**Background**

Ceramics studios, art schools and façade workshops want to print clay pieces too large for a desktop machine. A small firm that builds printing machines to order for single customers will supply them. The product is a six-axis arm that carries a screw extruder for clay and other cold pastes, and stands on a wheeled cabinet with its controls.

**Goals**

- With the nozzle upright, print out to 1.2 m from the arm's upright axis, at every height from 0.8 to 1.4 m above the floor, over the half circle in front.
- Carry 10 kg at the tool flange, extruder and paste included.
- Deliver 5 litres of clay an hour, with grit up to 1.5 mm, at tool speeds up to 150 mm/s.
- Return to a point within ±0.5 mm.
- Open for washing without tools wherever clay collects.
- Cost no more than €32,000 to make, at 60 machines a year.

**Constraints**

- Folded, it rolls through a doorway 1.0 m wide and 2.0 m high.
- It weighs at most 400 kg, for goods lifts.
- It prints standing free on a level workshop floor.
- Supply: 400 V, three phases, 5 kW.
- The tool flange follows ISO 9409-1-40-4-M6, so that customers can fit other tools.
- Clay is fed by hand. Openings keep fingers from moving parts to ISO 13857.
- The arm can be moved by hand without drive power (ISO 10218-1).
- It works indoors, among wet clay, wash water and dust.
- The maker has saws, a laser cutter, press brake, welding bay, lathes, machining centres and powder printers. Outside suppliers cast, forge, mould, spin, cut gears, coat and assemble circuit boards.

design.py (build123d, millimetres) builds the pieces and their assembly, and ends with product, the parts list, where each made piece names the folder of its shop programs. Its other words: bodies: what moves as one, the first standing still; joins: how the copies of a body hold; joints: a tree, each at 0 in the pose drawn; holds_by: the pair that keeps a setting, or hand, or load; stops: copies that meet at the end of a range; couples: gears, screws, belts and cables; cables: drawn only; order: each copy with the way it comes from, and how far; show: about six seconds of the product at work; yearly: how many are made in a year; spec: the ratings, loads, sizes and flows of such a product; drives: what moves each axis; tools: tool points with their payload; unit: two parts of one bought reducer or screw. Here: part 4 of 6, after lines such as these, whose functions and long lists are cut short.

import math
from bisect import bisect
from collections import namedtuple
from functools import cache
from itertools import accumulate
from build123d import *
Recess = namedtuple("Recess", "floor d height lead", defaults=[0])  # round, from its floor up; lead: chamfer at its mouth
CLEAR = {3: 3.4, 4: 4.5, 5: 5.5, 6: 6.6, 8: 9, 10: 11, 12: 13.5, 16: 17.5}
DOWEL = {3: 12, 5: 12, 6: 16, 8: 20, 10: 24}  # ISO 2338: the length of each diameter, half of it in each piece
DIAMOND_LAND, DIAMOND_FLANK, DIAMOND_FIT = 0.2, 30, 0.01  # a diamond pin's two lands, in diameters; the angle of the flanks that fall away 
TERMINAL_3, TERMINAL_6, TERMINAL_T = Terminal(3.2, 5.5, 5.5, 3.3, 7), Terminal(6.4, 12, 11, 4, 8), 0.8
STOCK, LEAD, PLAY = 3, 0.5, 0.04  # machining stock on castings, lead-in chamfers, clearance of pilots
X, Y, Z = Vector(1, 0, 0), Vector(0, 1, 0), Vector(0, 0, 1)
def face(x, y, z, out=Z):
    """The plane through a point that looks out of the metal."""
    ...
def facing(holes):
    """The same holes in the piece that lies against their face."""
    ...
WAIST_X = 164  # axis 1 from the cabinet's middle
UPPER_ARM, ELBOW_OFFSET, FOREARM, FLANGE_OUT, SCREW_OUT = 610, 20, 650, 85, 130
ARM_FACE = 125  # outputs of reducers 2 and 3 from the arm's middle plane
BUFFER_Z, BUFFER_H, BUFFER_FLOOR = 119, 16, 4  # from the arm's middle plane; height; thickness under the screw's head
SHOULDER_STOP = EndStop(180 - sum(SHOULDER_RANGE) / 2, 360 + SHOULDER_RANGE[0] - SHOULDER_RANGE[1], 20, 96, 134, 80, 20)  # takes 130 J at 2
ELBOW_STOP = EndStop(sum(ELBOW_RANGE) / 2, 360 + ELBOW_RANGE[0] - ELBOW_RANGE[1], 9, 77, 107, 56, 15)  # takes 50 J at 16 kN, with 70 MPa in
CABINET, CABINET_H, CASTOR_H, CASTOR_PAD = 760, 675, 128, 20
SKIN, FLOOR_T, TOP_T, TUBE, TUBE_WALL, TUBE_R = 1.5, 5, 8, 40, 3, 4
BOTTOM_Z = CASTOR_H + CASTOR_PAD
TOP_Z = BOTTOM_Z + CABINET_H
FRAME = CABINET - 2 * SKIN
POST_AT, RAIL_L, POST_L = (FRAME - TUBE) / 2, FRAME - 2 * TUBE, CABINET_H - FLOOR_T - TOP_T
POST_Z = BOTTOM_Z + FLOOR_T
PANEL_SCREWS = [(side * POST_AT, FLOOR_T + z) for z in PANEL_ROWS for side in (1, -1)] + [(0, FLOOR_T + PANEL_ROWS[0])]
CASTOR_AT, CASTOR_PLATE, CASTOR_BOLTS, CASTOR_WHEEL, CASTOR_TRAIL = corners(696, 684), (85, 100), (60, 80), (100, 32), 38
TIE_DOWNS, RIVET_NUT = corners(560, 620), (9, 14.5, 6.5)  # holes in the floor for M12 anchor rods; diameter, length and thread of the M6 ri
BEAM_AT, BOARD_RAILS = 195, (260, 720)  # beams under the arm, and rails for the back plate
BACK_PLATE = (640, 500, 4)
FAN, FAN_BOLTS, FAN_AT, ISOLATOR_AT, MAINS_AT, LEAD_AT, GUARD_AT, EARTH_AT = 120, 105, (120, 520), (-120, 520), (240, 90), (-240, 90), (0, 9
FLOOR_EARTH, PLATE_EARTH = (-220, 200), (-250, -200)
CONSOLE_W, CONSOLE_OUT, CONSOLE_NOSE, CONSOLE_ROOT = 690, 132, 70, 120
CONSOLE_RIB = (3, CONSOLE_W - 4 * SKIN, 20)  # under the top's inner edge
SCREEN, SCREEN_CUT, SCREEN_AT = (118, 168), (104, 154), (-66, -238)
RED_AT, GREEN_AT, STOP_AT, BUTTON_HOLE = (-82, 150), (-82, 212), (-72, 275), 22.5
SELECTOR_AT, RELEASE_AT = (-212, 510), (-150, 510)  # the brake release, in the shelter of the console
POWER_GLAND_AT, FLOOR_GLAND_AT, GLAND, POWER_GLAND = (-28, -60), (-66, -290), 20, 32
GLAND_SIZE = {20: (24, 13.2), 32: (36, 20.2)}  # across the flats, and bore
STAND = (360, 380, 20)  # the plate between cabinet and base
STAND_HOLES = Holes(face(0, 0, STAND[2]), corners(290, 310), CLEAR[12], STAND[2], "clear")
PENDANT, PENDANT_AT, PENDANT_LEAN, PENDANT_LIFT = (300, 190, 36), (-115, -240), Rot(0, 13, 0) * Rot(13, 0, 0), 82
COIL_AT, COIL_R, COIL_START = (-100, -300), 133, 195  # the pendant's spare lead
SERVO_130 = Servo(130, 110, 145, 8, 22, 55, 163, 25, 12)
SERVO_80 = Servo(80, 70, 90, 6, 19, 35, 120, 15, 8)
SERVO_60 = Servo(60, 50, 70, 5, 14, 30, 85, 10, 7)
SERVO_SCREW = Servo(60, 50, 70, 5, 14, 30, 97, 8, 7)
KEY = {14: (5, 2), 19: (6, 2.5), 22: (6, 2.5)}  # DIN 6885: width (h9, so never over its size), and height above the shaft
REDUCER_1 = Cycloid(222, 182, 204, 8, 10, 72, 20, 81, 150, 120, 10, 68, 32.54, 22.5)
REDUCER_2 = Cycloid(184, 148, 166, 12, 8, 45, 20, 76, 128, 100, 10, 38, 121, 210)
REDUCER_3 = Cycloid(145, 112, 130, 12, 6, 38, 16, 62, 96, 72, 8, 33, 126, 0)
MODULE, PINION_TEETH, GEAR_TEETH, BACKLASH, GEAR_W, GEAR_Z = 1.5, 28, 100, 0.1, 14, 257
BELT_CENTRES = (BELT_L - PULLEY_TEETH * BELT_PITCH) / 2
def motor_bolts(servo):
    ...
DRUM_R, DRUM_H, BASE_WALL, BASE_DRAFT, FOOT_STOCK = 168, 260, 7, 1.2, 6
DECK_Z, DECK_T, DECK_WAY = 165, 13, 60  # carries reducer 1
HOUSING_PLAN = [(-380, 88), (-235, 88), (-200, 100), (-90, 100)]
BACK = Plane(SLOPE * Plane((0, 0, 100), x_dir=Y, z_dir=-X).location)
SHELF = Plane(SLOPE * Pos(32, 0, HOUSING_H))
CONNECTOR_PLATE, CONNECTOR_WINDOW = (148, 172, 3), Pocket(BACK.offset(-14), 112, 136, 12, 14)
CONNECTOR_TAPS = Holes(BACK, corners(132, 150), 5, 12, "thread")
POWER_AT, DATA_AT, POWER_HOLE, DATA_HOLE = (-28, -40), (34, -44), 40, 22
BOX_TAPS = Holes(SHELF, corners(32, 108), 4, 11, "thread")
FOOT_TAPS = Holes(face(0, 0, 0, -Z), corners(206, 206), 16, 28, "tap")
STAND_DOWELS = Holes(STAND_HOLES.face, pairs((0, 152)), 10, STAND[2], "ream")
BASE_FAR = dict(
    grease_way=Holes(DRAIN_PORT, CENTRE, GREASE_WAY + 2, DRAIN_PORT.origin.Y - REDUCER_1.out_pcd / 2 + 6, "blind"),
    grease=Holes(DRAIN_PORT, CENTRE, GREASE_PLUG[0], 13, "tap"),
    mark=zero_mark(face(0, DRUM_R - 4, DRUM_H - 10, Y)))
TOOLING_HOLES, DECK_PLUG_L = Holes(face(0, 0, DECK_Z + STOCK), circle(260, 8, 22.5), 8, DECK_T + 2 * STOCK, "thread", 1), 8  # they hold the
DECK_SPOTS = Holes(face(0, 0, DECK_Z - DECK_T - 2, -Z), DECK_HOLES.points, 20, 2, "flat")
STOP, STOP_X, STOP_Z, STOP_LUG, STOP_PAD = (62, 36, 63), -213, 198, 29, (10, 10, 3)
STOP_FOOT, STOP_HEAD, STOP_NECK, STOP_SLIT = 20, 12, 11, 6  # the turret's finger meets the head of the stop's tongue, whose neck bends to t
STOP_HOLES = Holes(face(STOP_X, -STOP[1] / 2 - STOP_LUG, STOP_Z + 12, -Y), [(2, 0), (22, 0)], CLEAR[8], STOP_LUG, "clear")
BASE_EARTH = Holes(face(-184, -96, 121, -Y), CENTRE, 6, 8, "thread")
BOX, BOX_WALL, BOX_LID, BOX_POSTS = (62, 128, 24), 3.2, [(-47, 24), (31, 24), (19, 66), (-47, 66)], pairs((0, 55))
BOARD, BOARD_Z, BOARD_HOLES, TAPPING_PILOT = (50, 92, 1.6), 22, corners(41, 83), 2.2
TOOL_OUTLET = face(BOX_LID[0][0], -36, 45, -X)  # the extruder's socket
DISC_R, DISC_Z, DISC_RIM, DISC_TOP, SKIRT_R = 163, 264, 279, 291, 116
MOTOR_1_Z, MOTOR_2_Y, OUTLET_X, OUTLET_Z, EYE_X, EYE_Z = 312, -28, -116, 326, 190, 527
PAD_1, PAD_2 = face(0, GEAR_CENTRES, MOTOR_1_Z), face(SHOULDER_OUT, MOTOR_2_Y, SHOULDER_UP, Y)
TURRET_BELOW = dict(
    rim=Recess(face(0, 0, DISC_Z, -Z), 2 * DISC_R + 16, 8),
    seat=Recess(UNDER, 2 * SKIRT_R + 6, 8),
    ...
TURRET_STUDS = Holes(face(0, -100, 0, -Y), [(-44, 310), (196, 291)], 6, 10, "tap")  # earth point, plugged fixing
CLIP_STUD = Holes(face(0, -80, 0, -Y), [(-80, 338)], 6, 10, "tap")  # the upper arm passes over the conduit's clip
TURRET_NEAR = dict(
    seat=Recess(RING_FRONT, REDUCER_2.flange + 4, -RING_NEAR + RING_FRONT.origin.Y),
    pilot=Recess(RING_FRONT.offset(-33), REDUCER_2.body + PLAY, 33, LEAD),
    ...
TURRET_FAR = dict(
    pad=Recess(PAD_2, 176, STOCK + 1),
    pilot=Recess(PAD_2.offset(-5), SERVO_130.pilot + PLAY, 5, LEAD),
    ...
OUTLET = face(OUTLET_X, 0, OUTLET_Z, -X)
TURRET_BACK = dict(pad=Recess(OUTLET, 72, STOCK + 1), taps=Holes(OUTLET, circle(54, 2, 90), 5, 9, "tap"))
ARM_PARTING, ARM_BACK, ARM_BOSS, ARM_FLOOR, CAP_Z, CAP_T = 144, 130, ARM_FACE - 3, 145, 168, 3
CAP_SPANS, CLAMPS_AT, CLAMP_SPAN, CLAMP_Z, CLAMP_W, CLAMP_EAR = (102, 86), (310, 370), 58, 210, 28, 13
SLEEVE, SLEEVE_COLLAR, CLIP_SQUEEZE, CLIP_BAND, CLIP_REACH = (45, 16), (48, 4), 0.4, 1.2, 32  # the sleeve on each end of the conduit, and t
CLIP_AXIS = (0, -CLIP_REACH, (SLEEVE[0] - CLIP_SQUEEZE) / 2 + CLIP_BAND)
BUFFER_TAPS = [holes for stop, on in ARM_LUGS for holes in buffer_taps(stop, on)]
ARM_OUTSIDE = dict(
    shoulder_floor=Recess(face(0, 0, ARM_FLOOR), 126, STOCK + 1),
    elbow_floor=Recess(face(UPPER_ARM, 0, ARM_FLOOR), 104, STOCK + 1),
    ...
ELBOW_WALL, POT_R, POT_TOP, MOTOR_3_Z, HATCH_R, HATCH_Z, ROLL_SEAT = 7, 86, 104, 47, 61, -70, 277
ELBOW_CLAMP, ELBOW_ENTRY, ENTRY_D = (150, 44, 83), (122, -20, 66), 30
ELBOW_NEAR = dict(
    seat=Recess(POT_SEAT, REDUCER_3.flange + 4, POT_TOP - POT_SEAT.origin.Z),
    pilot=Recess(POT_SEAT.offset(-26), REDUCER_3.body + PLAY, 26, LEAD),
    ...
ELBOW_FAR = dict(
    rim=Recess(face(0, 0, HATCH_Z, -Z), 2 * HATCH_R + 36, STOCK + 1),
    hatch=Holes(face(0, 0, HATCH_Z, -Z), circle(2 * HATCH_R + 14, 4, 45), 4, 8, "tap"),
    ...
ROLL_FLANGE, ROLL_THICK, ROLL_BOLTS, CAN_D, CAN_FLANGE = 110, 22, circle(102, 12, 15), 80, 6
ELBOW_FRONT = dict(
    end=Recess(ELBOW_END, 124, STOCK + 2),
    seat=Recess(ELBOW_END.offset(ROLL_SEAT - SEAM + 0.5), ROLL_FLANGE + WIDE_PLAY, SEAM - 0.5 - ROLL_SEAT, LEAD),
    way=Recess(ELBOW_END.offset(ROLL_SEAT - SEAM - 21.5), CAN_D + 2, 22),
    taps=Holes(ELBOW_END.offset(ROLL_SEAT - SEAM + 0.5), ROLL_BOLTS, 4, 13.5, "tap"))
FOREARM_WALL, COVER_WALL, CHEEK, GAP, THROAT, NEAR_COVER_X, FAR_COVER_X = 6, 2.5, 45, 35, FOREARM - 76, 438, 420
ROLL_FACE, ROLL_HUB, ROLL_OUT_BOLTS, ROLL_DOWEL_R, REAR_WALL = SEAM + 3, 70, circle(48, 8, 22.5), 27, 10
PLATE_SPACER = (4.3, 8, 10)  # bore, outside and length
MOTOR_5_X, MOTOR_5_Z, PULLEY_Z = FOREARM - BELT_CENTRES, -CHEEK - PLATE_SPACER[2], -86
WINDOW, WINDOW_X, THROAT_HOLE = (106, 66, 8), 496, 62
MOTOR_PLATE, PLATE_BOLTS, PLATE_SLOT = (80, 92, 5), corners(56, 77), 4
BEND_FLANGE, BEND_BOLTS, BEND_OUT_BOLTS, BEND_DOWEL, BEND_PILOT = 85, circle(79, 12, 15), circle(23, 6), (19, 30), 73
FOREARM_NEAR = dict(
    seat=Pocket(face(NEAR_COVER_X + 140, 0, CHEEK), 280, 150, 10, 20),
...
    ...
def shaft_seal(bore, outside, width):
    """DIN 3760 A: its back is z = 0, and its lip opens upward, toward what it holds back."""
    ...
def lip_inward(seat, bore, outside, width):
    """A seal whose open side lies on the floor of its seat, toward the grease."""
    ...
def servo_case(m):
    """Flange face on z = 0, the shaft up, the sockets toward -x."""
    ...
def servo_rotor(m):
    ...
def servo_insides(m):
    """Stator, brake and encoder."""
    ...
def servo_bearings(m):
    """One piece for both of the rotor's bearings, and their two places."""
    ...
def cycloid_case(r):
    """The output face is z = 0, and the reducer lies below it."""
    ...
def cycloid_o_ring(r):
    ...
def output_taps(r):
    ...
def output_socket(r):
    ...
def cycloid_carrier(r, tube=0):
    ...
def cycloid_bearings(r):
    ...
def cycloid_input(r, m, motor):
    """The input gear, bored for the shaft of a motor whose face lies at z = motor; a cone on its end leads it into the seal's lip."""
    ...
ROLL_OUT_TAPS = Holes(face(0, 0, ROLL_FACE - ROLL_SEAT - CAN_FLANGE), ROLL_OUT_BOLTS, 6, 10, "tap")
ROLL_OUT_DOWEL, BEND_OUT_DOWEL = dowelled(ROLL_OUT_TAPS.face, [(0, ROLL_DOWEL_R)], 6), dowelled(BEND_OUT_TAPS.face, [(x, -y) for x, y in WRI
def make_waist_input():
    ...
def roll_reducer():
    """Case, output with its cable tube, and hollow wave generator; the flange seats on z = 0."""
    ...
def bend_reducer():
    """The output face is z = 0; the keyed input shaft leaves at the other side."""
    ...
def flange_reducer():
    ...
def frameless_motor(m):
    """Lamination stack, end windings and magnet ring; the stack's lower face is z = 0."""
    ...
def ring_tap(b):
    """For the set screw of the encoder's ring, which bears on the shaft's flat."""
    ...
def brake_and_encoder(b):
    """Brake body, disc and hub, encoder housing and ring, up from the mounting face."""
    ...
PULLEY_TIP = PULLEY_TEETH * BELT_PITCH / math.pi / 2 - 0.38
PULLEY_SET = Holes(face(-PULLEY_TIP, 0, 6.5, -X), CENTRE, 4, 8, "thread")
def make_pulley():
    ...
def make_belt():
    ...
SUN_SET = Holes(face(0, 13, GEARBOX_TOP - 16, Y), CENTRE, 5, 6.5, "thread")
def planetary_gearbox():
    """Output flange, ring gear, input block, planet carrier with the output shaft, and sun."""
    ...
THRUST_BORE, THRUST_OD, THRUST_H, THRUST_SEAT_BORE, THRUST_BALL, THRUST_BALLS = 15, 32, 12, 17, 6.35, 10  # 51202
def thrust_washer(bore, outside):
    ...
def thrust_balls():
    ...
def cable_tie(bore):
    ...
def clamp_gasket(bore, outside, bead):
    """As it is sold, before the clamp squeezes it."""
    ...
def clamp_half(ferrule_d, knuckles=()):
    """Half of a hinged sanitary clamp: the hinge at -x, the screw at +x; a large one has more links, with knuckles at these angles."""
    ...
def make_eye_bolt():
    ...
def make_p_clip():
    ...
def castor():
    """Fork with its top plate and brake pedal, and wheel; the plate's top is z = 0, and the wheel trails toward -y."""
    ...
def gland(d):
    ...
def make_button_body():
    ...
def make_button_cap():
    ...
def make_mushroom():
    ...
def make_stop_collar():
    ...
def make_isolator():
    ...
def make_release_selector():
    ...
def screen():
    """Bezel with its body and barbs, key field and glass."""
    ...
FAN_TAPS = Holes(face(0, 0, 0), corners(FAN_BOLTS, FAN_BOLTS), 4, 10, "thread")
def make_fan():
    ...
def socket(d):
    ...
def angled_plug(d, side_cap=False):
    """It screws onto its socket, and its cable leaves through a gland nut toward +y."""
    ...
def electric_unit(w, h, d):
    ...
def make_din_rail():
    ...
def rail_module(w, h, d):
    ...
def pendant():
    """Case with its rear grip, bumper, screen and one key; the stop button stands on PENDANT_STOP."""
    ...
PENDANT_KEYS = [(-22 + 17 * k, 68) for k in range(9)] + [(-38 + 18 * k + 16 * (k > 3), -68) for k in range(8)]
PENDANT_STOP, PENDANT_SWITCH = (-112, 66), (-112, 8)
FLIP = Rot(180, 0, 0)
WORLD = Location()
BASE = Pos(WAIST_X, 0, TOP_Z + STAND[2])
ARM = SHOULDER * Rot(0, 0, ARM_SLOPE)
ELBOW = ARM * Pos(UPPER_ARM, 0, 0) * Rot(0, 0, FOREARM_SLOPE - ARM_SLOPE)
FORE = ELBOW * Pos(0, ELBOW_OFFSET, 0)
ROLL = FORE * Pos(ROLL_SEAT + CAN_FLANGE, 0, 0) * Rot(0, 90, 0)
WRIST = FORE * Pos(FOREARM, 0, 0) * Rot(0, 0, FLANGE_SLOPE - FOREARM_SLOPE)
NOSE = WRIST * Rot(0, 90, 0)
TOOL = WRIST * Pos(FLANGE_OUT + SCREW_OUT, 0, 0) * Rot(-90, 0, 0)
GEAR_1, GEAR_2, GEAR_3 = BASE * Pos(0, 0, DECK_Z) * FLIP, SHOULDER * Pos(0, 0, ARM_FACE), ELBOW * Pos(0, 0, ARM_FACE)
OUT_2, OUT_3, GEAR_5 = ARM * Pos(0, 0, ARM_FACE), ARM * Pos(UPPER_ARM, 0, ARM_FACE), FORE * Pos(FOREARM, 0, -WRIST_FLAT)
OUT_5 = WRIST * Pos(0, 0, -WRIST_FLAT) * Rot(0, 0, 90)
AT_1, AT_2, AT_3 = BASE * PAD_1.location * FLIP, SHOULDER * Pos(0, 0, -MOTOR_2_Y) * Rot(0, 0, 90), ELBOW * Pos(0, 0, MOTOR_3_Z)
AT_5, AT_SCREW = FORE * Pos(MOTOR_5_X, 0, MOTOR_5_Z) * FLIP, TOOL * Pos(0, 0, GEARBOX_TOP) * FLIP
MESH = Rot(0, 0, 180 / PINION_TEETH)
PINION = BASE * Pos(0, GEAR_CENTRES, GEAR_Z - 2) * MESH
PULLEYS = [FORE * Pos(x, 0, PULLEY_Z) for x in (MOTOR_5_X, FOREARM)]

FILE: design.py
AT_BRAKE_4, AT_BRAKE_6 = ROLL * Pos(0, 0, BRAKE_4_Z) * FLIP, NOSE * Pos(0, 0, BRAKE_6_Z) * FLIP
TRAY, PLUGS, HOOD, CLIP = BASE * SHELF.location, BASE * BACK.location, BASE * OUTLET.location, places(CLIP_STUD, on=BASE)[0] * Rot(0, 0, -18)
SIDES = [Rot(0, 0, 90 * k) for k in range(4)]
PANELS = [side * Pos(0, -FRAME / 2, BOTTOM_Z) * Rot(90, 0, 0) for side in SIDES]
RAILS = [*(side * Pos(0, -POST_AT, z) for z in (POST_Z + TUBE / 2, POST_Z + POST_L - TUBE / 2) for side in SIDES),
         *(Pos(0, y, POST_Z + POST_L - TUBE / 2) for y in (BEAM_AT, -BEAM_AT)), *(Pos(0, POST_AT, z) for z in BOARD_RAILS)]
CASTORS = [Pos(x, y, CASTOR_H) for x, y in CASTOR_AT]
CONSOLE = Pos(-CABINET / 2, 0, TOP_Z)
ELECTRICS = Pos(0, POST_AT - TUBE / 2, sum(BOARD_RAILS) / 2) * Rot(90, 0, 0)
ON_PLATE = ELECTRICS * Pos(0, 0, BACK_PLATE[2])
NUT_SEATS = [*(on * Pos(*at) for on in PANELS for at in PANEL_SCREWS), *(ELECTRICS * Pos(*at) for at in BACK_PLATE_BOLTS)]
EARTHS = [*(on * Pos(*EARTH_AT) * FLIP for on in PANELS), Pos(*FLOOR_EARTH, POST_Z), ON_PLATE * Pos(*PLATE_EARTH)]
EARTH_NUT = (6, 10, 5.2)  # thread, across the flats, height
EARTH_WALL = -BASE_EARTH.face.origin.Y - drafted(HOUSING_PLAN[-1][1] - BASE_WALL, BASE_EARTH.face.origin.Z + EARTH_NUT[1] / 2 + FOOT_STOCK)
BASE_STUD = places(BASE_EARTH, -EARTH_WALL, BASE)[0] * Rot(0, 180, 0)  # inside the base the earth screw is a stud, with the terminal between two nuts
BASE_TERMINAL, TURRET_TERMINAL = BASE_STUD * Pos(0, 0, EARTH_NUT[2]), places(TURRET_STUDS, 0, BASE)[0] * Rot(0, 0, 110)
ROLL_TERMINAL, NOSE_TERMINAL = (places(holes, 0, on)[0] * Rot(0, 0, math.degrees(math.atan2(*holes.points[0][::-1])) - 90) for holes, on in ((CAN_EARTH, ROLL), (NOSE_EARTH, NOSE)))
GREASE_PORTS = [*places(TURRET_FAR["grease"], 0, BASE), *places(ARM_OUTSIDE["grease"], 0, ARM),  # the inlets of reducers 1 to 3, then their outlets
                *places(BASE_FAR["grease"], 0, BASE), *places(TURRET_FAR["vent"], 0, BASE), *places(ELBOW_FAR["vent"], 0, ELBOW)]
STOP_PADS = [BASE * face(STOP_X + (STOP[0] - STOP_PAD[0]) / 2 - 1, side * STOP[1] / 2, STOP_Z + STOP[2] - STOP_HEAD / 2, Y * side).location for side in (-1, 1)]
BUFFERS = [ARM * holes.face.location for holes in BUFFER_TAPS]
DRIVE_PLUGS = [*(AT_3 * Pos(0, y, -SERVO_80.length - 3) * FLIP for y in (30, -30)), AT_5 * Pos(0, 0, -SERVO_60.length - SERVO_60.cap) * FLIP, FORE * Pos(FOREARM - 58, 0, CHEEK)]
HAND = Pos(*PENDANT_AT, TOP_Z + PENDANT_LIFT) * PENDANT_LEAN
BUTTONS = [CONSOLE * Pos(*at) for at in (RED_AT, GREEN_AT, STOP_AT)]
GLANDS = [(PANELS[1] * Pos(*MAINS_AT, SKIN), SKIN), (PANELS[1] * Pos(*LEAD_AT, SKIN), SKIN), (Pos(*FLOOR_GLAND_AT, BOTTOM_Z) * FLIP, FLOOR_T)]
MOTOR_GLAND, GUARD_SOCKET = CONSOLE * Pos(*POWER_GLAND_AT), PANELS[1] * Pos(*GUARD_AT, SKIN)
ISOLATOR = PANELS[1] * Pos(*ISOLATOR_AT, SKIN)
SELECTOR, RELEASE = (PANELS[3] * Pos(*at, SKIN) for at in (SELECTOR_AT, RELEASE_AT))
POWER_SOCKET, DATA_SOCKET = (PLUGS * Pos(*at, CONNECTOR_PLATE[2]) for at in (POWER_AT, DATA_AT))
TOOL_SOCKET = TRAY * TOOL_OUTLET.location
CLAMPS = [seat * Pos(0, 0, CLAMP_EAR) for seat in (*(ARM * Pos(x, 0, CLAMP_Z) for x in CLAMPS_AT), ELBOW * Pos(*ELBOW_CLAMP))]
SLEEVES = [CLIP * Pos(CLIP_AXIS) * Rot(0, -90, 0), CLAMPS[2] * Pos((CLAMP_W + SLEEVE[1]) / 2, 0, 0) * Rot(0, 90, 0)]
RINGS = [(TOOL * Pos(0, 0, z) * Rot(0, 0, turn), d) for z, turn, d in zip((TOP_CLAMP, LOW_CLAMP), RING_TURNS, (TOP_FERRULE, LOW_FERRULE))]
GRID = TOOL * Pos(CHUTE_MOUTH[0], 0, GRID_Z)
GRID_HINGE, SENSOR = GRID * Pos(HINGE_X, HINGE_Y), GRID * Pos(SENSOR_X, HINGE_Y, -SENSOR_GAP)
HALF_TURNS = [TOOL * Rot(0, 0, 180 * k) for k in range(VANES)]
INLINE_PLUG, MAINS_PLUG = Pos(240, -286, TOP_Z + 11) * Rot(0, 90, 0), Pos(250, 470, 32) * Rot(0, -90, 0)
TOOL_PLUGS = [FORE * Pos(x, y, z) * Rot(0, 0, 16) * Rot(0, 90, 0) for x, y, z in ((528, 4, 74), (540, -16, 78))]
TIE = FORE * Pos(449, -9, 74) * Rot(0, 0, 9) * Rot(0, 90, 0) * Rot(0, 0, 90)
COIL_TIES = [Pos(*COIL_AT, TOP_Z + z) * Rot(0, 0, COIL_START + along) * Pos(COIL_R, 0, 0) * Rot(90, 0, 0) * Rot(0, 0, head) for along, z, head in ((45, 15, 60), (120, 12, -45))]


def spots(on, plane, points):
    return [on * plane.location * Pos(x, y) for x, y in points]


def motor_spots(on, m):
    return spots(on, face(0, 0, -m.flange, -Z), motor_bolts(m))


SCREWS = {  # name: standard, diameter, length, places. Class 12.9 on reducers and stops, 10.9 with a washer, A2 on the extruder; all on arm, stand and head get thread locker
    "Castor screw": ("ISO4762", 8, 16, [p for on in CASTORS for p in places(PAD_TAPS, 3, on)]),
    "Panel screw": ("ISO7380", 6, 16, [p for on in PANELS for p in spots(on, face(0, 0, SKIN), PANEL_SCREWS)]),
    "Back plate screw": ("ISO7380", 6, 20, spots(ON_PLATE, face(0, 0, 0), BACK_PLATE_BOLTS)),
    "Unit screw": ("ISO4762", 4, 6, spots(ON_PLATE, face(0, 0, 2), UNIT_SCREWS)),
    "Rail screw": ("ISO7380", 4, 6, spots(ON_PLATE * Pos(0, DIN_Y), face(0, 0, 1), DIN_SCREWS)),
    "Fan screw": ("ISO7380", 4, 10, places(FAN_TAPS, SKIN, PANELS[1] * Pos(*FAN_AT))),
    "Stand bolt": ("ISO4762", 12, 45, places(STAND_HOLES, 0, Pos(WAIST_X, 0, TOP_Z))),
    "Foot screw": ("ISO4762", 16, 40, places(FOOT_TAPS, STAND[2], BASE)),
    "Deck screw": ("ISO4762", 10, 30, places(DECK_SPOTS, -2, BASE)),
    "Waist case screw": ("ISO4762", 10, 35, places(TURRET_BELOW["taps"], REDUCER_1.thick, BASE)),
    "Centre gear screw": ("ISO4762", 5, 20, places(GEAR_HOLES, 0, BASE * Pos(0, 0, GEAR_Z))),
    "Pinion set screw": ("ISO4026", 6, 6, places(PINION_SET, SERVO_130.shaft / 2 + KEY[22][1] + 6 - PINION_HUB[0] / 2, PINION)),
    "Waist motor screw": ("ISO4762", 8, 25, motor_spots(AT_1, SERVO_130)),
    "Stop screw": ("ISO4762", 8, 40, places(STOP_HOLES, 0, BASE)),
    "Base earth screw": ("ISO7380", 6, 20, places(BASE_EARTH, 0, BASE)),
    "Connector plate screw": ("ISO7380", 5, 12, places(CONNECTOR_TAPS, CONNECTOR_PLATE[2], BASE)),
    "Tray screw": ("ISO4762", 4, 12, places(BOX_TAPS, BOX_WALL, BASE)),
    "Board screw": ("TAPPING", 2.9, 9.5, spots(TRAY, face(0, 0, BOARD_Z + BOARD[2]), BOARD_HOLES)),
    "Box lid screw": ("TAPPING", 2.9, 9.5, spots(TRAY, face(0, 0, BOX[2] + 2.5), BOX_POSTS)),
    "Hood screw": ("ISO4762", 5, 10, places(TURRET_BACK["taps"], 4, BASE)),
    "Turret screw": ("ISO7380", 6, 8, places(TURRET_STUDS, 0, BASE)[1:]),
    "Turret earth screw": ("ISO7380", 6, 8, [TURRET_TERMINAL * Pos(0, 0, TERMINAL_T)]),
    "Clip screw": ("ISO4762", 6, 10, [CLIP * Pos(0, 0, 2 * CLIP_BAND)]),
    "Shoulder case screw": ("ISO4762", 8, 30, places(TURRET_NEAR["taps"], REDUCER_2.thick, BASE)),
    "Shoulder motor screw": ("ISO4762", 8, 25, motor_spots(AT_2, SERVO_130)),
    "Shoulder input screw": ("ISO4762", 6, 40, [GEAR_2 * Pos(0, 0, -12)]),
    "Shoulder output screw": ("ISO10644", 10, 40, places(output_taps(REDUCER_2), ARM_FLOOR - ARM_FACE, OUT_2)),
    "Elbow output screw": ("ISO10644", 8, 35, places(output_taps(REDUCER_3), ARM_FLOOR - ARM_FACE, OUT_3)),
    "Buffer screw": ("ISO7380", 5, 12, [at * Pos(0, 0, BUFFER_FLOOR) for at in BUFFERS]),
    "Cap screw": ("ISO4762", 5, 35, [p for key in ("shoulder_cap", "elbow_cap") for p in places(ARM_OUTSIDE[key], CAP_Z + 4 - ARM_FLOOR, ARM)]),
    "Arm clamp screw": ("ISO4762", 5, 35, places(ARM_OUTSIDE["clamps"], 2 * CLAMP_EAR, ARM)),
    "Elbow clamp screw": ("ISO4762", 5, 35, places(ELBOW_NEAR["clamp"], 2 * CLAMP_EAR, ELBOW)[1:]),
    "Clamp bracket screw": ("ISO4762", 5, 40, places(ELBOW_NEAR["clamp"], 2 * CLAMP_EAR + BOX_WALL, ELBOW)[:1]),
    "Tie screw": ("TAPPING", 2.9, 9.5, places(SHELF_SCREWS, 0, CLAMPS[2])),
    "Elbow case screw": ("ISO4762", 6, 30, places(ELBOW_NEAR["taps"], REDUCER_3.thick, ELBOW)),
    "Elbow motor screw": ("ISO4762", 6, 20, motor_spots(AT_3, SERVO_80)),
    "Elbow input screw": ("ISO4762", 6, 40, [GEAR_3 * Pos(0, 0, -12)]),
    "Hatch screw": ("ISO4762", 4, 10, places(ELBOW_FAR["hatch"], BOX_WALL, ELBOW)),
    "Roll case screw": ("ISO4762", 4, 40, places(ELBOW_FRONT["taps"], CAN_FLANGE + ROLL_THICK, ELBOW)),
    "Roll shaft set screw": ("ISO4026", 4, 8, [p for holes in SHAFT_4_SET for p in places(holes, 0, ROLL)]),
    "Roll brake screw": ("ISO4762", 3, 30, places(CAN_TAPS, BRAKE_4.length + 2, ROLL)),
    "Roll ring set screw": ("ISO4026", 3, RING_SET, places(ring_tap(BRAKE_4), RING_SET - ring_tap(BRAKE_4).depth, AT_BRAKE_4)),
    "Roll earth screw": ("ISO4762", 3, 6, places(CAN_EARTH, TERMINAL_T, ROLL)),
    "Roll output screw": ("ISO10644", 6, 20, places(ROLL_OUT_TAPS, REAR_WALL, ROLL)),
    "Bend case screw": ("ISO4762", 3, 16, places(FOREARM_FAR["taps"], 9, FORE)),
    "Bend output screw": ("ISO4762", 5, 16, spots(NOSE, WRIST_OPENING.floor, BEND_OUT_BOLTS)),
    "Bend motor screw": ("ISO4762", 5, 12, motor_spots(AT_5, SERVO_60)),
    "Motor plate screw": ("ISO4762", 4, 20, places(FOREARM_FAR["plate"], PLATE_SPACER[2] + MOTOR_PLATE[2], FORE)),
    "Pulley set screw": ("ISO4026", 4, 5, [places(PULLEY_SET, SERVO_60.shaft / 2 + 5 - PULLEY_TIP, on)[0] for on in PULLEYS]),
    "Cable cover screw": ("ISO4762", 4, 8, places(FOREARM_NEAR["cover"], BOX_WALL, FORE)),
    "Belt cover screw": ("ISO4762", 4, 8, places(FOREARM_FAR["cover"], BOX_WALL, FORE)),
    "Flange case screw": ("ISO4762", 3, 25, places(NOSE_TAPS, 17, NOSE)),
    "Flange can screw": ("ISO4762", 3, 16, places(NOSE_HOLES, 0, NOSE)),
    "Flange brake screw": ("ISO4762", 3, 30, places(BRAKE_6_TAPS, BRAKE_6.length + 2, NOSE)),
    "Flange ring set screw": ("ISO4026", 3, RING_SET, places(ring_tap(BRAKE_6), RING_SET - ring_tap(BRAKE_6).depth, AT_BRAKE_6)),
    "Flange shaft screw": ("ISO10644", 4, 10, [NOSE * Pos(0, 0, GENERATOR_SEAT[1])]),
    "Flange earth screw": ("ISO4762", 3, 6, places(NOSE_EARTH, TERMINAL_T, NOSE)),
    "Wrist cap screw": ("ISO4762", 3, 10, places(WRIST_CAP_TAPS, BOX_WALL, NOSE)),
    "Flange screw": ("ISO4762", 3, 12, places(FLANGE_SINKS, -FLANGE_SINKS.depth, NOSE)),
    "Bracket screw": ("ISO4762", 6, 16, places(FLANGE_TAPS, BRACKET_T, NOSE)),
    "Lantern screw": ("ISO4762", 4, 25, places(LID_TAPS, SHELF_T + 6, TOOL)),
    "Gearbox screw": ("ISO7380", 5, 16, places(LANTERN_TAPS, 9, TOOL)),  # their 3 key passes the threads in the gearbox's head
    "Extruder motor screw": ("ISO4762", 5, 16, motor_spots(AT_SCREW, SERVO_SCREW)),
    "Sun set screw": ("ISO4026", 5, 5, places(SUN_SET, -1, TOOL)),
    "Coupling set screw": ("ISO4026", 6, 8, places(COUPLING_SET, 0, TOOL)),
    "Clamp ring screw": ("ISO4762", 5, 30, [on * face(d / 2 + RING_SCREW_OUT, -RING_LUG, 0, -Y).location for on, d in RINGS]),
    "Grid stop screw": ("ISO4762", 4, 6, places(GRID_STOP_TAP, -GRID_LUG[2], GRID)),
}
DOWELS = {  # name: the holes that it stands in, the frame of their piece, and the piece that it is pressed into
    "Foot dowel": (STAND_DOWELS, Pos(WAIST_X, 0, TOP_Z), "Stand plate"), "Waist output dowel": (output_socket(REDUCER_1), GEAR_1, "Waist reducer carrier"),
    "Waist case dowel": (facing(TURRET_BELOW["dowel"]), BASE, "Waist reducer case"), "Shoulder case dowel": (facing(TURRET_NEAR["dowel"]), BASE, "Shoulder reducer case"),
    "Shoulder output dowel": (output_socket(REDUCER_2), OUT_2, "Shoulder reducer carrier"), "Elbow output dowel": (output_socket(REDUCER_3), OUT_3, "Elbow reducer carrier"),
    "Elbow case dowel": (facing(ELBOW_NEAR["dowel"]), ELBOW, "Elbow reducer case"), "Roll dowel": (FOREARM_REAR["dowel"], FORE, "Forearm"),
    "Bend dowel": (BEND_OUT_DOWEL, OUT_5, "Bend reducer output"), "Flange output dowel": (FLANGE_CLOCKING._replace(face=face(0, 0, FLANGE_Z, -Z)), NOSE, "Tool flange"),
    "Flange dowel": (FLANGE_DOWEL, NOSE, "Tool flange")}
DIAMONDS = [f"{axis} {side} dowel" for axis in ("Waist", "Shoulder", "Elbow") for side in ("case", "output")] + ["Bend dowel"]  # the pilot centres, and the pin only clocks: it is pressed in with its lands across the radius, along which its hole may lie 0.1 off


def screws(name):
    standard, d, length, where = SCREWS[name]
    shape = tapping_screw() if standard == "TAPPING" else {"ISO4762": cap_screw, "ISO10644": washer_screw, "ISO7380": button_screw, "ISO4026": set_screw}[standard](d, length)
    return at_each(where, shape)


@cache
def dowel_pin(d):
    return lathe_piece([(d, 0, DOWEL[d])])


@cache
def diamond_pin(d):
    """Its shank is round, and its head is relieved on both sides along x."""
    long, land = DOWEL[d], DIAMOND_LAND * d / 2
    high, slope = math.sqrt(((d - PLAY) / 2) ** 2 - land ** 2), math.tan(math.radians(DIAMOND_FLANK))
    with BuildPart() as pin:
        turned(broken(steps((d + DIAMOND_FIT, 0, long / 2), (d - PLAY, long / 2, long))))
        for side in (1, -1):
            relief = [(land + high * slope, 0), (land - LEAD * slope, high + LEAD), (d, high + LEAD), (d, -high - LEAD), (land - LEAD * slope, -high - LEAD)]
            extrude(outline([(side * x, side * y) for x, y in relief], Plane.XY.offset(long / 2)), long / 2, dir=Z, mode=Mode.SUBTRACT)
    return pin.part


def dowels(name):
    holes, on, _ = DOWELS[name]
    where = places(holes, -DOWEL[holes.d] / 2, on)
    if name in DIAMONDS:
        return at_each([at * Rot(0, 0, math.degrees(math.atan2(y, x))) for at, (x, y) in zip(where, holes.points)], diamond_pin(holes.d))
    return at_each(where, dowel_pin(holes.d))


def at_each(where, piece, on=WORLD):
    return [on * at * piece for at in where]


@cache
def servo(m):
    return dict(zip(("case", "rotor", "stator", "brake", "encoder"), (servo_case(m), servo_rotor(m), *servo_insides(m))))


def servo_races(on, m):
    piece, where = servo_bearings(m)
    return at_each(where, piece, on)


def main_races(on, r):
    piece, where = cycloid_bearings(r)
    return at_each(where, piece, on)


def windings(on, m, piece):
    return at_each([Pos(0, 0, -m.end), Pos(0, 0, m.stack)], piece, on)


def units(name):
    size, where = UNITS[name]
    return at_each([Pos(*at) for at in where], electric_unit(*size), ON_PLATE)


def modules(name):
    size, where = MODULES[name]
    return at_each([Pos(x, DIN_Y) for x in where], rail_module(*size), ON_PLATE)

if __name__ == "__main__":
    big, middle, small, feeder = (servo(m) for m in (SERVO_130, SERVO_80, SERVO_60, SERVO_SCREW))
    roll_case, roll_output, roll_generator = roll_reducer()
    bend_case, bend_output, bend_generator = bend_reducer()
    flange_case, flange_output, flange_generator = flange_reducer()
    stack_4, winding_4, magnets_4 = frameless_motor(MOTOR_4)
    stack_6, winding_6, magnets_6 = frameless_motor(MOTOR_6)
    brake_4, disc_4, hub_4, reader_4, scale_4 = brake_and_encoder(BRAKE_4)
    brake_6, disc_6, hub_6, reader_6, scale_6 = brake_and_encoder(BRAKE_6)
    gearbox_flange, gearbox_ring, gearbox_head, gearbox_carrier, gearbox_sun = planetary_gearbox()
    castor_fork, castor_wheel = castor()
    bezel, key_field, glass = screen()
    pendant_case, bumper, pendant_glass, key = pendant()
    inner_6805, outer_6805 = bearing_rings("6805")
    inner_6800, outer_6800 = bearing_rings("6800")
    inner_6902, outer_6902 = bearing_rings("6902")
    screw_bearings = [TOOL * Pos(0, 0, z) for z in (LID_BORE[-1][1], SPACER[0][2])]
    stator_4, stator_6 = ROLL * Pos(0, 0, STATOR_4_Z), NOSE * Pos(0, 0, STATOR_6_Z)
    assembly = Compound(children=[
        Pos(0, 0, BOTTOM_Z) * make_floor(),  # Floor-1
        *at_each([side * Pos(POST_AT, -POST_AT, POST_Z) for side in SIDES], make_post()),  # Post
        *at_each(RAILS, make_rail()),  # Rail
        Pos(0, 0, TOP_Z - TOP_T) * make_top_plate(),  # Top plate-1
        *at_each(NUT_SEATS, make_rivet_nut()),  # Rivet nut
        *at_each(CASTORS, make_castor_pad()),  # Castor pad
        *at_each(CASTORS, castor_fork),  # Castor fork
        *at_each(CASTORS, castor_wheel),  # Castor wheel
        *at_each([Pos(*at, BOTTOM_Z) for at in TIE_DOWNS], round_piece([(20, -2.5, 0), (CLEAR[12] + 0.5, 0, FLOOR_T + 2)])),  # Floor plug
        *at_each(PANELS[::2], make_side_panel()),  # Side panel
        PANELS[1] * make_end_panel(),  # End panel-1
        PANELS[3] * make_console_panel(),  # Console panel-1
        CONSOLE * make_console(),  # Console-1
        *at_each([Pos(0, y, 0) * Rot(90, 0, 0) for y in (CONSOLE_W / 2, SKIN - CONSOLE_W / 2)], make_console_cheek(), CONSOLE),  # Console cheek
        CONSOLE * Pos(-CONSOLE_RIB[0] / 2, 0, -SKIN - CONSOLE_RIB[2] / 2) * make_console_rib(),  # Console rib-1
        CONSOLE * Pos(*SCREEN_AT) * bezel,  # Screen bezel-1
        CONSOLE * Pos(*SCREEN_AT) * key_field,  # Screen keys-1
        CONSOLE * Pos(*SCREEN_AT) * glass,  # Screen glass-1
        BUTTONS[0] * make_button_body(),  # Off button-1
        BUTTONS[0] * make_button_cap(),  # Off button cap-1
        BUTTONS[1] * make_button_body(),  # On button-1
        BUTTONS[1] * make_button_cap(),  # On button cap-1
        BUTTONS[2] * make_stop_collar(),  # Emergency stop-1
        BUTTONS[2] * make_mushroom(),  # Emergency stop head-1
        ISOLATOR * make_isolator(),  # Isolator-1
        SELECTOR * make_release_selector(),  # Release selector-1
        RELEASE * make_button_body(),  # Release button-1
        RELEASE * make_button_cap(),  # Release button cap-1
        *at_each([at * Pos(0, 0, -SKIN - 5) for at in (*BUTTONS, ISOLATOR, SELECTOR, RELEASE)], nut(22, 27, 5)),  # Switch nut
        *at_each([at for at, _ in GLANDS], gland(GLAND)),  # Gland
        *at_each([at * Pos(0, 0, -wall - 4) for at, wall in GLANDS], nut(GLAND, 24, 4)),  # Gland nut
        MOTOR_GLAND * gland(POWER_GLAND),  # Motor cable gland-1
        MOTOR_GLAND * Pos(0, 0, -SKIN - 5) * nut(POWER_GLAND, GLAND_SIZE[POWER_GLAND][0], 5),  # Motor cable gland nut-1
        GUARD_SOCKET * socket(DATA_HOLE),  # Guard socket-1
        GUARD_SOCKET * Pos(0, 0, -SKIN - 5) * nut(DATA_HOLE, 27, 5),  # Guard socket nut-1
        PANELS[1] * Pos(*FAN_AT) * make_fan(),  # Fan-1
        *at_each(EARTHS, round_piece([(14, 0, 1.5), (6, 1.5, 15)])),  # Earth stud
        *at_each(EARTHS, Pos(0, 0, 1.5) * nut(*EARTH_NUT)),  # Earth nut
        ELECTRICS * make_back_plate(),  # Back plate-1
        *units("Large drive"),  # Large drive
        *units("Small drive"),  # Small drive
        *units("Braking resistor"),  # Braking resistor
        *units("Mains filter"),  # Mains filter
        *units("Controller"),  # Controller
        *units("Power supply"),  # Power supply
        *units("Brake battery"),  # Brake battery
        ON_PLATE * Pos(0, DIN_Y) * make_din_rail(),  # Mounting rail-1
        *modules("Breaker"),  # Breaker
        *modules("Contactor"),  # Contactor
        *modules("Safety relay"),  # Safety relay
        *modules("Brake relay"),  # Brake relay
        *modules("Branch breaker"),  # Branch breaker
        *modules("Terminal row"),  # Terminal row
        HAND * pendant_case,  # Pendant-1
        HAND * bumper,  # Pendant bumper-1
        HAND * pendant_glass,  # Pendant screen-1
        *at_each([Pos(*at) for at in PENDANT_KEYS], key, HAND),  # Pendant key
        HAND * Pos(*PENDANT_STOP, PENDANT[2] / 2) * round_piece([(30, 0, 12, 26)]),  # Pendant stop collar-1
        HAND * Pos(*PENDANT_STOP, PENDANT[2] / 2) * round_piece([(22, 12, 20, 32), (32, 20, 36), (32, 36, 39, 26)]),  # Pendant stop head-1
        HAND * Pos(*PENDANT_SWITCH, PENDANT[2] / 2) * round_piece([(19, 0, 6), (19, 6, 8, 14)]),  # Pendant key switch-1
        INLINE_PLUG * round_piece([(14, -12, 20, 18), (22, 20, 51), (19, 51, 55), (22, 55, 75), (19, 75, 79), (22, 79, 110), (18, 110, 142, 14)]),  # Pendant plug-1
        COIL_TIES[0] * cable_tie(26),  # Coil tie-1
        COIL_TIES[1] * cable_tie(26),  # Black coil tie-1
        MAINS_PLUG * round_piece([(20, 0, 24, 40), (54, 24, 100), (64, 100, 116), (56, 116, 152)]),  # Mains plug-1
        Pos(WAIST_X, 0, TOP_Z) * make_stand_plate(),  # Stand plate-1
        *at_each(places(STAND_HOLES, -STAND[2] - TOP_T - 10), nut(12, 19, 10), Pos(WAIST_X, 0, TOP_Z)),  # Stand nut
        BASE * make_base(),  # Base-1
        *at_each([BASE_STUD, BASE_TERMINAL * Pos(0, 0, TERMINAL_T)], nut(*EARTH_NUT)),  # Base earth nut
        BASE_TERMINAL * ring_terminal(TERMINAL_6),  # Base earth terminal-1
        *at_each(places(TOOLING_HOLES, 0, BASE), set_screw(TOOLING_HOLES.d, DECK_PLUG_L)),  # Deck plug
        BASE * Pos(STOP_X, 0, STOP_Z) * make_waist_stop(),  # Waist stop-1
        *at_each(STOP_PADS, make_stop_pad()),  # Stop pad
        PLUGS * make_connector_plate(),  # Connector plate-1
        POWER_SOCKET * socket(POWER_HOLE),  # Power socket-1
        POWER_SOCKET * Pos(0, 0, -CONNECTOR_PLATE[2] - 6) * nut(POWER_HOLE, 46, 6),  # Power socket nut-1
        POWER_SOCKET * angled_plug(POWER_HOLE, side_cap=True),  # Power plug-1
        DATA_SOCKET * socket(DATA_HOLE),  # Data socket-1
        DATA_SOCKET * Pos(0, 0, -CONNECTOR_PLATE[2] - 5) * nut(DATA_HOLE, 27, 5),  # Data socket nut-1
        DATA_SOCKET * angled_plug(DATA_HOLE),  # Data plug-1
        TRAY * make_box_tray(),  # Box tray-1
        TRAY * make_box_lid(),  # Box lid-1
        TRAY * Pos(0, 0, BOARD_Z) * make_brake_board(),  # Brake board-1
        TOOL_SOCKET * round_piece([(DATA_HOLE, -9, 0), (28, 0, 30), (28, 30, 36, 18)]),  # Extruder socket-1
        TOOL_SOCKET * Pos(0, 0, -BOX_WALL - 5) * nut(DATA_HOLE, 27, 5),  # Extruder socket nut-1
        GEAR_1 * cycloid_case(REDUCER_1),  # Waist reducer case-1
        GEAR_1 * cycloid_carrier(REDUCER_1, DISC_TOP - DECK_Z),  # Waist reducer carrier-1
        GEAR_1 * cycloid_o_ring(REDUCER_1),  # Waist reducer O-ring-1
        *main_races(GEAR_1, REDUCER_1),  # Waist reducer bearing
        GEAR_1 * make_waist_input(),  # Waist reducer input-1
        BASE * Pos(0, 0, GEAR_Z) * make_centre_gear(),  # Centre gear-1
        PINION * make_waist_pinion(),  # Waist pinion-1
        BASE * TURRET_BELOW["seal"].floor.location * shaft_seal(48, 62, 8),  # Waist seal-1
        AT_1 * big["case"],  # Waist motor case-1
        AT_1 * big["stator"],  # Waist motor stator-1
        BASE * PAD_1.location * MESH * FLIP * big["rotor"],  # Waist motor rotor-1
        *servo_races(AT_1, SERVO_130),  # Waist motor bearing
        AT_1 * big["brake"],  # Waist motor brake-1
        AT_1 * big["encoder"],  # Waist motor encoder-1
        BASE * make_turret(),  # Turret-1
        BASE * Pos(EYE_X, 0, EYE_Z) * make_eye_bolt(),  # Lifting eye-1
        *at_each(GREASE_PORTS, make_grease_plug()),  # Grease plug
        HOOD * round_piece([(39, -10, 0)], [(33, -10, 0)]),  # Turret grommet-1
        HOOD * make_harness_hood(),  # Harness hood-1
        CLIP * make_p_clip(),  # Conduit clip-1
        TURRET_TERMINAL * ring_terminal(TERMINAL_6),  # Turret earth terminal-1
        GEAR_2 * cycloid_case(REDUCER_2),  # Shoulder reducer case-1
        OUT_2 * cycloid_carrier(REDUCER_2),  # Shoulder reducer carrier-1
        GEAR_2 * cycloid_o_ring(REDUCER_2),  # Shoulder reducer O-ring-1
        *main_races(GEAR_2, REDUCER_2),  # Shoulder reducer bearing
        GEAR_2 * Rot(0, 0, 90) * cycloid_input(REDUCER_2, SERVO_130, -MOTOR_2_Y - ARM_FACE),  # Shoulder reducer input-1
        BASE * lip_inward(TURRET_FAR["seal"], 35, 47, 7),  # Shoulder seal-1
        AT_2 * big["case"],  # Shoulder motor case-1
        AT_2 * big["stator"],  # Shoulder motor stator-1
        AT_2 * big["rotor"],  # Shoulder motor rotor-1
        *servo_races(AT_2, SERVO_130),  # Shoulder motor bearing
        AT_2 * big["brake"],  # Shoulder motor brake-1
        AT_2 * big["encoder"],  # Shoulder motor encoder-1
        ARM * make_upper_arm(),  # Upper arm-1
        *at_each(BUFFERS[:2], buffer(SHOULDER_STOP)),  # Shoulder buffer
        *at_each(BUFFERS[2:], buffer(ELBOW_STOP)),  # Elbow buffer
        ARM * make_shoulder_cap(),  # Shoulder cap-1
        ARM * Pos(UPPER_ARM, 0, 0) * make_elbow_cap(),  # Elbow cap-1
        *at_each([on * half for half in (FLIP, WORLD) for on in CLAMPS], make_conduit_clamp()),  # Conduit clamp
        *at_each(SLEEVES, make_conduit_sleeve()),  # Conduit sleeve
        CLAMPS[2] * make_clamp_bracket(),  # Clamp bracket-1
        GEAR_3 * cycloid_case(REDUCER_3),  # Elbow reducer case-1
        OUT_3 * cycloid_carrier(REDUCER_3),  # Elbow reducer carrier-1
        GEAR_3 * cycloid_o_ring(REDUCER_3),  # Elbow reducer O-ring-1
        *main_races(GEAR_3, REDUCER_3),  # Elbow reducer bearing
        GEAR_3 * cycloid_input(REDUCER_3, SERVO_80, MOTOR_3_Z - ARM_FACE),  # Elbow reducer input-1
        ELBOW * lip_inward(ELBOW_FAR["seal"], 30, 42, 7),  # Elbow seal-1
        AT_3 * middle["case"],  # Elbow motor case-1
        AT_3 * middle["stator"],  # Elbow motor stator-1
        AT_3 * middle["rotor"],  # Elbow motor rotor-1
        *servo_races(AT_3, SERVO_80),  # Elbow motor bearing
        AT_3 * middle["brake"],  # Elbow motor brake-1
        AT_3 * middle["encoder"],  # Elbow motor encoder-1
        ELBOW * make_elbow_housing(),  # Elbow housing-1
        ELBOW * Pos(0, 0, HATCH_Z) * FLIP * make_motor_hatch(),  # Motor hatch-1
        ELBOW * Pos(*ELBOW_ENTRY) * round_piece([(ENTRY_D + 0.6, -10, 0), (ENTRY_D + 8, 0, 4, ENTRY_D + 2)], [(ENTRY_D - 6, -10, 4)]),  # Elbow grommet-1
        *at_each(DRIVE_PLUGS, make_drive_plug()),  # Drive plug
        ROLL * roll_case,  # Roll reducer case-1
        ROLL * roll_output,  # Roll reducer output-1
        ROLL * roll_generator,  # Roll wave generator-1
        ROLL * make_roll_motor_can(),  # Roll motor can-1
        ROLL_TERMINAL * ring_terminal(TERMINAL_3),  # Roll earth terminal-1
        ROLL * make_roll_shaft(),  # Roll shaft-1
        stator_4 * stack_4,  # Roll stator-1
        *windings(stator_4, MOTOR_4, winding_4),  # Roll winding
        stator_4 * magnets_4,  # Roll rotor-1
        ROLL * Pos(0, 0, CAN_BORE[1][1]) * inner_6805,  # Roll bearing inner-1
        ROLL * Pos(0, 0, CAN_BORE[1][1]) * outer_6805,  # Roll bearing outer-1
        ROLL * CAN_GROOVE.floor.location * circlip(CLIP_4),  # Roll circlip-1
        AT_BRAKE_4 * brake_4,  # Roll brake-1
        AT_BRAKE_4 * disc_4,  # Roll brake disc-1
        AT_BRAKE_4 * hub_4,  # Roll brake hub-1
        AT_BRAKE_4 * reader_4,  # Roll encoder-1
        AT_BRAKE_4 * scale_4,  # Roll encoder ring-1
        FORE * make_forearm(),  # Forearm-1
        FORE * make_cable_cover(),  # Cable cover-1
        FORE * make_belt_cover(),  # Belt cover-1
        FORE * face(THROAT, 0, 0, X).location * round_piece([(THROAT_HOLE + 1, -9, 0)], (), Recess(face(0, 0, -4, -Z), THROAT_HOLE - 9, 5)),  # Throat plug-1
        *at_each(places(FOREARM_FAR["plate"]), ring(*PLATE_SPACER), FORE),  # Plate spacer
        FORE * Pos(MOTOR_5_X, 0, MOTOR_5_Z - MOTOR_PLATE[2]) * make_motor_plate(),  # Motor plate-1
        AT_5 * small["case"],  # Bend motor case-1
        AT_5 * small["stator"],  # Bend motor stator-1
        AT_5 * small["rotor"],  # Bend motor rotor-1
        *servo_races(AT_5, SERVO_60),  # Bend motor bearing
        AT_5 * small["brake"],  # Bend motor brake-1
        AT_5 * small["encoder"],  # Bend motor encoder-1
        *at_each(PULLEYS, make_pulley()),  # Pulley
        PULLEYS[0] * Pos(BELT_CENTRES / 2, 0, 2) * make_belt(),  # Belt-1
        GEAR_5 * bend_case,  # Bend reducer case-1
        OUT_5 * bend_output,  # Bend reducer output-1
        GEAR_5 * bend_generator,  # Bend wave generator-1
        NOSE * make_wrist_body(),  # Wrist body-1
        WRIST * Pos(0, 0, WRIST_FLAT) * make_trunnion(),  # Trunnion-1
        WRIST * Pos(0, 0, CHEEK - 7) * inner_6805,  # Wrist bearing inner-1
        WRIST * Pos(0, 0, CHEEK - 7) * outer_6805,  # Wrist bearing outer-1
        NOSE * Pos(0, 0, WRIST_BACK) * FLIP * make_wrist_cap(),  # Wrist cap-1
        NOSE * make_flange_motor_can(),  # Flange motor can-1
        NOSE_TERMINAL * ring_terminal(TERMINAL_3),  # Flange earth terminal-1
        stator_6 * stack_6,  # Flange stator-1
        *windings(stator_6, MOTOR_6, winding_6),  # Flange winding
        stator_6 * magnets_6,  # Flange rotor-1
        NOSE * make_flange_shaft(),  # Flange shaft-1
        NOSE * Pos(0, 0, NOSE_BORE[1][1]) * inner_6800,  # Flange bearing inner-1
        NOSE * Pos(0, 0, NOSE_BORE[1][1]) * outer_6800,  # Flange bearing outer-1
        NOSE * NOSE_GROOVE.floor.location * circlip(CLIP_6),  # Flange circlip-1
        AT_BRAKE_6 * brake_6,  # Flange brake-1
        AT_BRAKE_6 * disc_6,  # Flange brake disc-1
        AT_BRAKE_6 * hub_6,  # Flange brake hub-1
        AT_BRAKE_6 * reader_6,  # Flange encoder-1
        AT_BRAKE_6 * scale_6,  # Flange encoder ring-1
        NOSE * flange_case,  # Flange reducer case-1
        NOSE * flange_output,  # Flange reducer output-1
        NOSE * flange_generator,  # Flange wave generator-1
        NOSE * Pos(0, 0, FLANGE_Z + 3) * round_piece([(GENERATOR_WAY + 0.6, -4, 0)], (), Recess(face(0, 0, -1.5, -Z), GENERATOR_WAY - 3, 2.5)),  # Flange reducer cap-1
        NOSE * make_tool_flange(),  # Tool flange-1
        NOSE * Pos(0, 0, FLANGE_OUT) * make_centring_ring(),  # Centring ring-1
        NOSE * Pos(0, 0, FLANGE_OUT) * make_bracket_face(),  # Bracket face-1
        TOOL * Pos(0, 0, SHELF_Z) * make_bracket_shelf(),  # Bracket shelf-1
        *at_each([Pos(BRACKET_T - SCREW_OUT, y, SHELF_Z) * Rot(90, 0, 0) for y in (BRACKET_W / 2, GUSSET_T - BRACKET_W / 2)], make_gusset(), TOOL),  # Gusset
        TOOL * make_hopper_lid(),  # Hopper lid-1
        places(LID_VENT, 0, TOOL)[0] * round_piece([(8, -8, 0), (13, 0, 6), (11, 6, 22)]),  # Vent-1
        *at_each(screw_bearings, inner_6902),  # Screw bearing inner
        *at_each(screw_bearings, outer_6902),  # Screw bearing outer
        TOOL * Pos(0, 0, THRUST_Z) * thrust_washer(THRUST_BORE, THRUST_OD - 0.2),  # Thrust bearing washer-1
        TOOL * Pos(0, 0, THRUST_Z + THRUST_H / 2) * thrust_balls(),  # Thrust bearing balls-1
        TOOL * Pos(0, 0, THRUST_Z + THRUST_H) * FLIP * thrust_washer(THRUST_SEAT_BORE, THRUST_OD),  # Thrust bearing seat-1
        TOOL * make_bearing_spacer(),  # Bearing spacer-1
        TOOL * Pos(0, 0, SEAL_Z + SCREW_SEAL[2]) * FLIP * shaft_seal(*SCREW_SEAL),  # Screw seal-1
        TOOL * make_feed_screw(),  # Feed screw-1
        *at_each([on * Pos(0, SCRAPER_T / 2, 0) * Rot(90, 0, 0) for on in HALF_TURNS[:2]], make_scraper()),  # Scraper
        *at_each([on * Pos(0, 0, VANE_Z + k * VANE_RISE) * Rot(0, VANE_SLOPE, 0) * Pos(0, 0, -VANE_T / 2) for k, on in enumerate(HALF_TURNS)], make_vane()),  # Vane
        TOOL * KEY_SEAT.floor.location * make_screw_key(),  # Screw key-1
        TOOL * make_lantern(),  # Lantern-1
        TOOL * make_coupling(),  # Coupling-1
        TOOL * gearbox_flange,  # Gearbox flange-1
        TOOL * gearbox_ring,  # Gearbox ring-1
        TOOL * gearbox_head,  # Gearbox head-1
        TOOL * gearbox_carrier,  # Gearbox carrier-1
        TOOL * gearbox_sun,  # Gearbox sun-1
        AT_SCREW * feeder["case"],  # Extruder motor case-1
        AT_SCREW * feeder["stator"],  # Extruder motor stator-1
        AT_SCREW * feeder["rotor"],  # Extruder motor rotor-1
        *servo_races(AT_SCREW, SERVO_SCREW),  # Extruder motor bearing
        AT_SCREW * feeder["encoder"],  # Extruder motor encoder-1
        TOOL * Pos(0, 0, TOP_CLAMP) * clamp_gasket(HOPPER_BORE + 1, TOP_FERRULE - 1, TOP_BEAD),  # Hopper gasket-1
        TOOL * make_hopper_ferrule(),  # Hopper ferrule-1
        TOOL * make_hopper_shell(),  # Hopper shell-1
        TOOL * make_hopper_cone(),  # Hopper cone-1
        TOOL * CHUTE_AXIS * make_chute(),  # Chute-1
        TOOL * Pos(CHUTE_MOUTH[0], 0, CHUTE_MOUTH[1]) * make_chute_rim(),  # Chute rim-1
        GRID * Pos(0, 0, -GRID_LUG[2]) * make_grid_lug(),  # Grid lug-1
        GRID * make_chute_grid(),  # Chute grid-1
        GRID_HINGE * make_grid_pivot(),  # Grid pivot-1
        GRID_HINGE * Pos(0, 0, GRID_T) * make_wave_washer(),  # Grid wave washer-1
        SENSOR * round_piece([(9, -SENSOR_L - 14, -SENSOR_L - 8), (14.5, -SENSOR_L - 8, 8 - SENSOR_L), (SENSOR_TAP.d, 8 - SENSOR_L, 0)]),  # Grid sensor-1
        SENSOR * Pos(0, 0, SENSOR_GAP - GRID_LUG[2] - 4) * nut(SENSOR_TAP.d, 17, 4),  # Grid sensor nut-1
        TOOL * make_barrel(),  # Barrel-1
        TOOL * Pos(0, 0, LOW_CLAMP) * clamp_gasket(BARREL_SPIGOT[0] + 0.2, LOW_FERRULE - 1, LOW_BEAD),  # Nozzle gasket-1
        TOOL * make_nozzle_body(),  # Nozzle body-1
        TOOL * make_nozzle_tip(),  # Nozzle tip-1
        *at_each([WORLD, FLIP], clamp_half(TOP_FERRULE, (112, 140)), RINGS[0][0]),  # Hopper clamp
        *at_each([WORLD, FLIP], clamp_half(LOW_FERRULE), RINGS[1][0]),  # Nozzle clamp
        *at_each([on * face(d / 2 + RING_SCREW_OUT, RING_LUG, 0, Y).location for on, d in RINGS], make_wing_nut()),  # Clamp ring nut

        TOOL_PLUGS[0] * round_piece([(8, 0, 10, 20), (20, 10, 36), (18, 36, 38), (20, 38, 66), (20, 66, 76, 8)]),  # Encoder lead plug-1
        TOOL_PLUGS[1] * round_piece([(16, 0, 42)]),  # Motor lead plug-1
        TIE * cable_tie(11.4),  # Cable tie-1
        *screws("Castor screw"),  # Castor screw
        *screws("Panel screw"),  # Panel screw
        *screws("Back plate screw"),  # Back plate screw
        *screws("Unit screw"),  # Unit screw
        *screws("Rail screw"),  # Rail screw
        *screws("Fan screw"),  # Fan screw
        *screws("Stand bolt"),  # Stand bolt
        *screws("Foot screw"),  # Foot screw
        *screws("Deck screw"),  # Deck screw
        *screws("Waist case screw"),  # Waist case screw
        *screws("Centre gear screw"),  # Centre gear screw
        *screws("Pinion set screw"),  # Pinion set screw
        *screws("Waist motor screw"),  # Waist motor screw
        *screws("Stop screw"),  # Stop screw
        *screws("Base earth screw"),  # Base earth screw
        *screws("Connector plate screw"),  # Connector plate screw
        *screws("Tray screw"),  # Tray screw
        *screws("Board screw"),  # Board screw
        *screws("Box lid screw"),  # Box lid screw
        *screws("Hood screw"),  # Hood screw
        *screws("Turret screw"),  # Turret screw
        *screws("Turret earth screw"),  # Turret earth screw
        *screws("Clip screw"),  # Clip screw
        *screws("Shoulder case screw"),  # Shoulder case screw
        *screws("Shoulder motor screw"),  # Shoulder motor screw
        *screws("Shoulder input screw"),  # Shoulder input screw
        *screws("Shoulder output screw"),  # Shoulder output screw
        *screws("Elbow output screw"),  # Elbow output screw
        *screws("Buffer screw"),  # Buffer screw
        *screws("Cap screw"),  # Cap screw
        *screws("Arm clamp screw"),  # Arm clamp screw
        *screws("Elbow clamp screw"),  # Elbow clamp screw
        *screws("Clamp bracket screw"),  # Clamp bracket screw
        *screws("Tie screw"),  # Tie screw
        *screws("Elbow case screw"),  # Elbow case screw
        *screws("Elbow motor screw"),  # Elbow motor screw
        *screws("Elbow input screw"),  # Elbow input screw
        *screws("Hatch screw"),  # Hatch screw
        *screws("Roll case screw"),  # Roll case screw
        *screws("Roll shaft set screw"),  # Roll shaft set screw
        *screws("Roll brake screw"),  # Roll brake screw
        *screws("Roll ring set screw"),  # Roll ring set screw
        *screws("Roll earth screw"),  # Roll earth screw
        *screws("Roll output screw"),  # Roll output screw
        *screws("Bend case screw"),  # Bend case screw
        *screws("Bend output screw"),  # Bend output screw
        *screws("Bend motor screw"),  # Bend motor screw
        *screws("Motor plate screw"),  # Motor plate screw
        *screws("Pulley set screw"),  # Pulley set screw
        *screws("Cable cover screw"),  # Cable cover screw
        *screws("Belt cover screw"),  # Belt cover screw
        *screws("Flange case screw"),  # Flange case screw
        *screws("Flange can screw"),  # Flange can screw
        *screws("Flange brake screw"),  # Flange brake screw
        *screws("Flange ring set screw"),  # Flange ring set screw
        *screws("Flange shaft screw"),  # Flange shaft screw
        *screws("Flange earth screw"),  # Flange earth screw
        *screws("Wrist cap screw"),  # Wrist cap screw
        *screws("Flange screw"),  # Flange screw
        *screws("Bracket screw"),  # Bracket screw
        *screws("Lantern screw"),  # Lantern screw
        *screws("Gearbox screw"),  # Gearbox screw
        *screws("Extruder motor screw"),  # Extruder motor screw
        *screws("Sun set screw"),  # Sun set screw
        *screws("Coupling set screw"),  # Coupling set screw
        *screws("Clamp ring screw"),  # Clamp ring screw
        *screws("Grid stop screw"),  # Grid stop screw
        *dowels("Foot dowel"),  # Foot dowel
        *dowels("Waist output dowel"),  # Waist output dowel
        *dowels("Waist case dowel"),  # Waist case dowel
        *dowels("Shoulder case dowel"),  # Shoulder case dowel
        *dowels("Shoulder output dowel"),  # Shoulder output dowel
        *dowels("Elbow output dowel"),  # Elbow output dowel
        *dowels("Elbow case dowel"),  # Elbow case dowel
        *dowels("Roll dowel"),  # Roll dowel
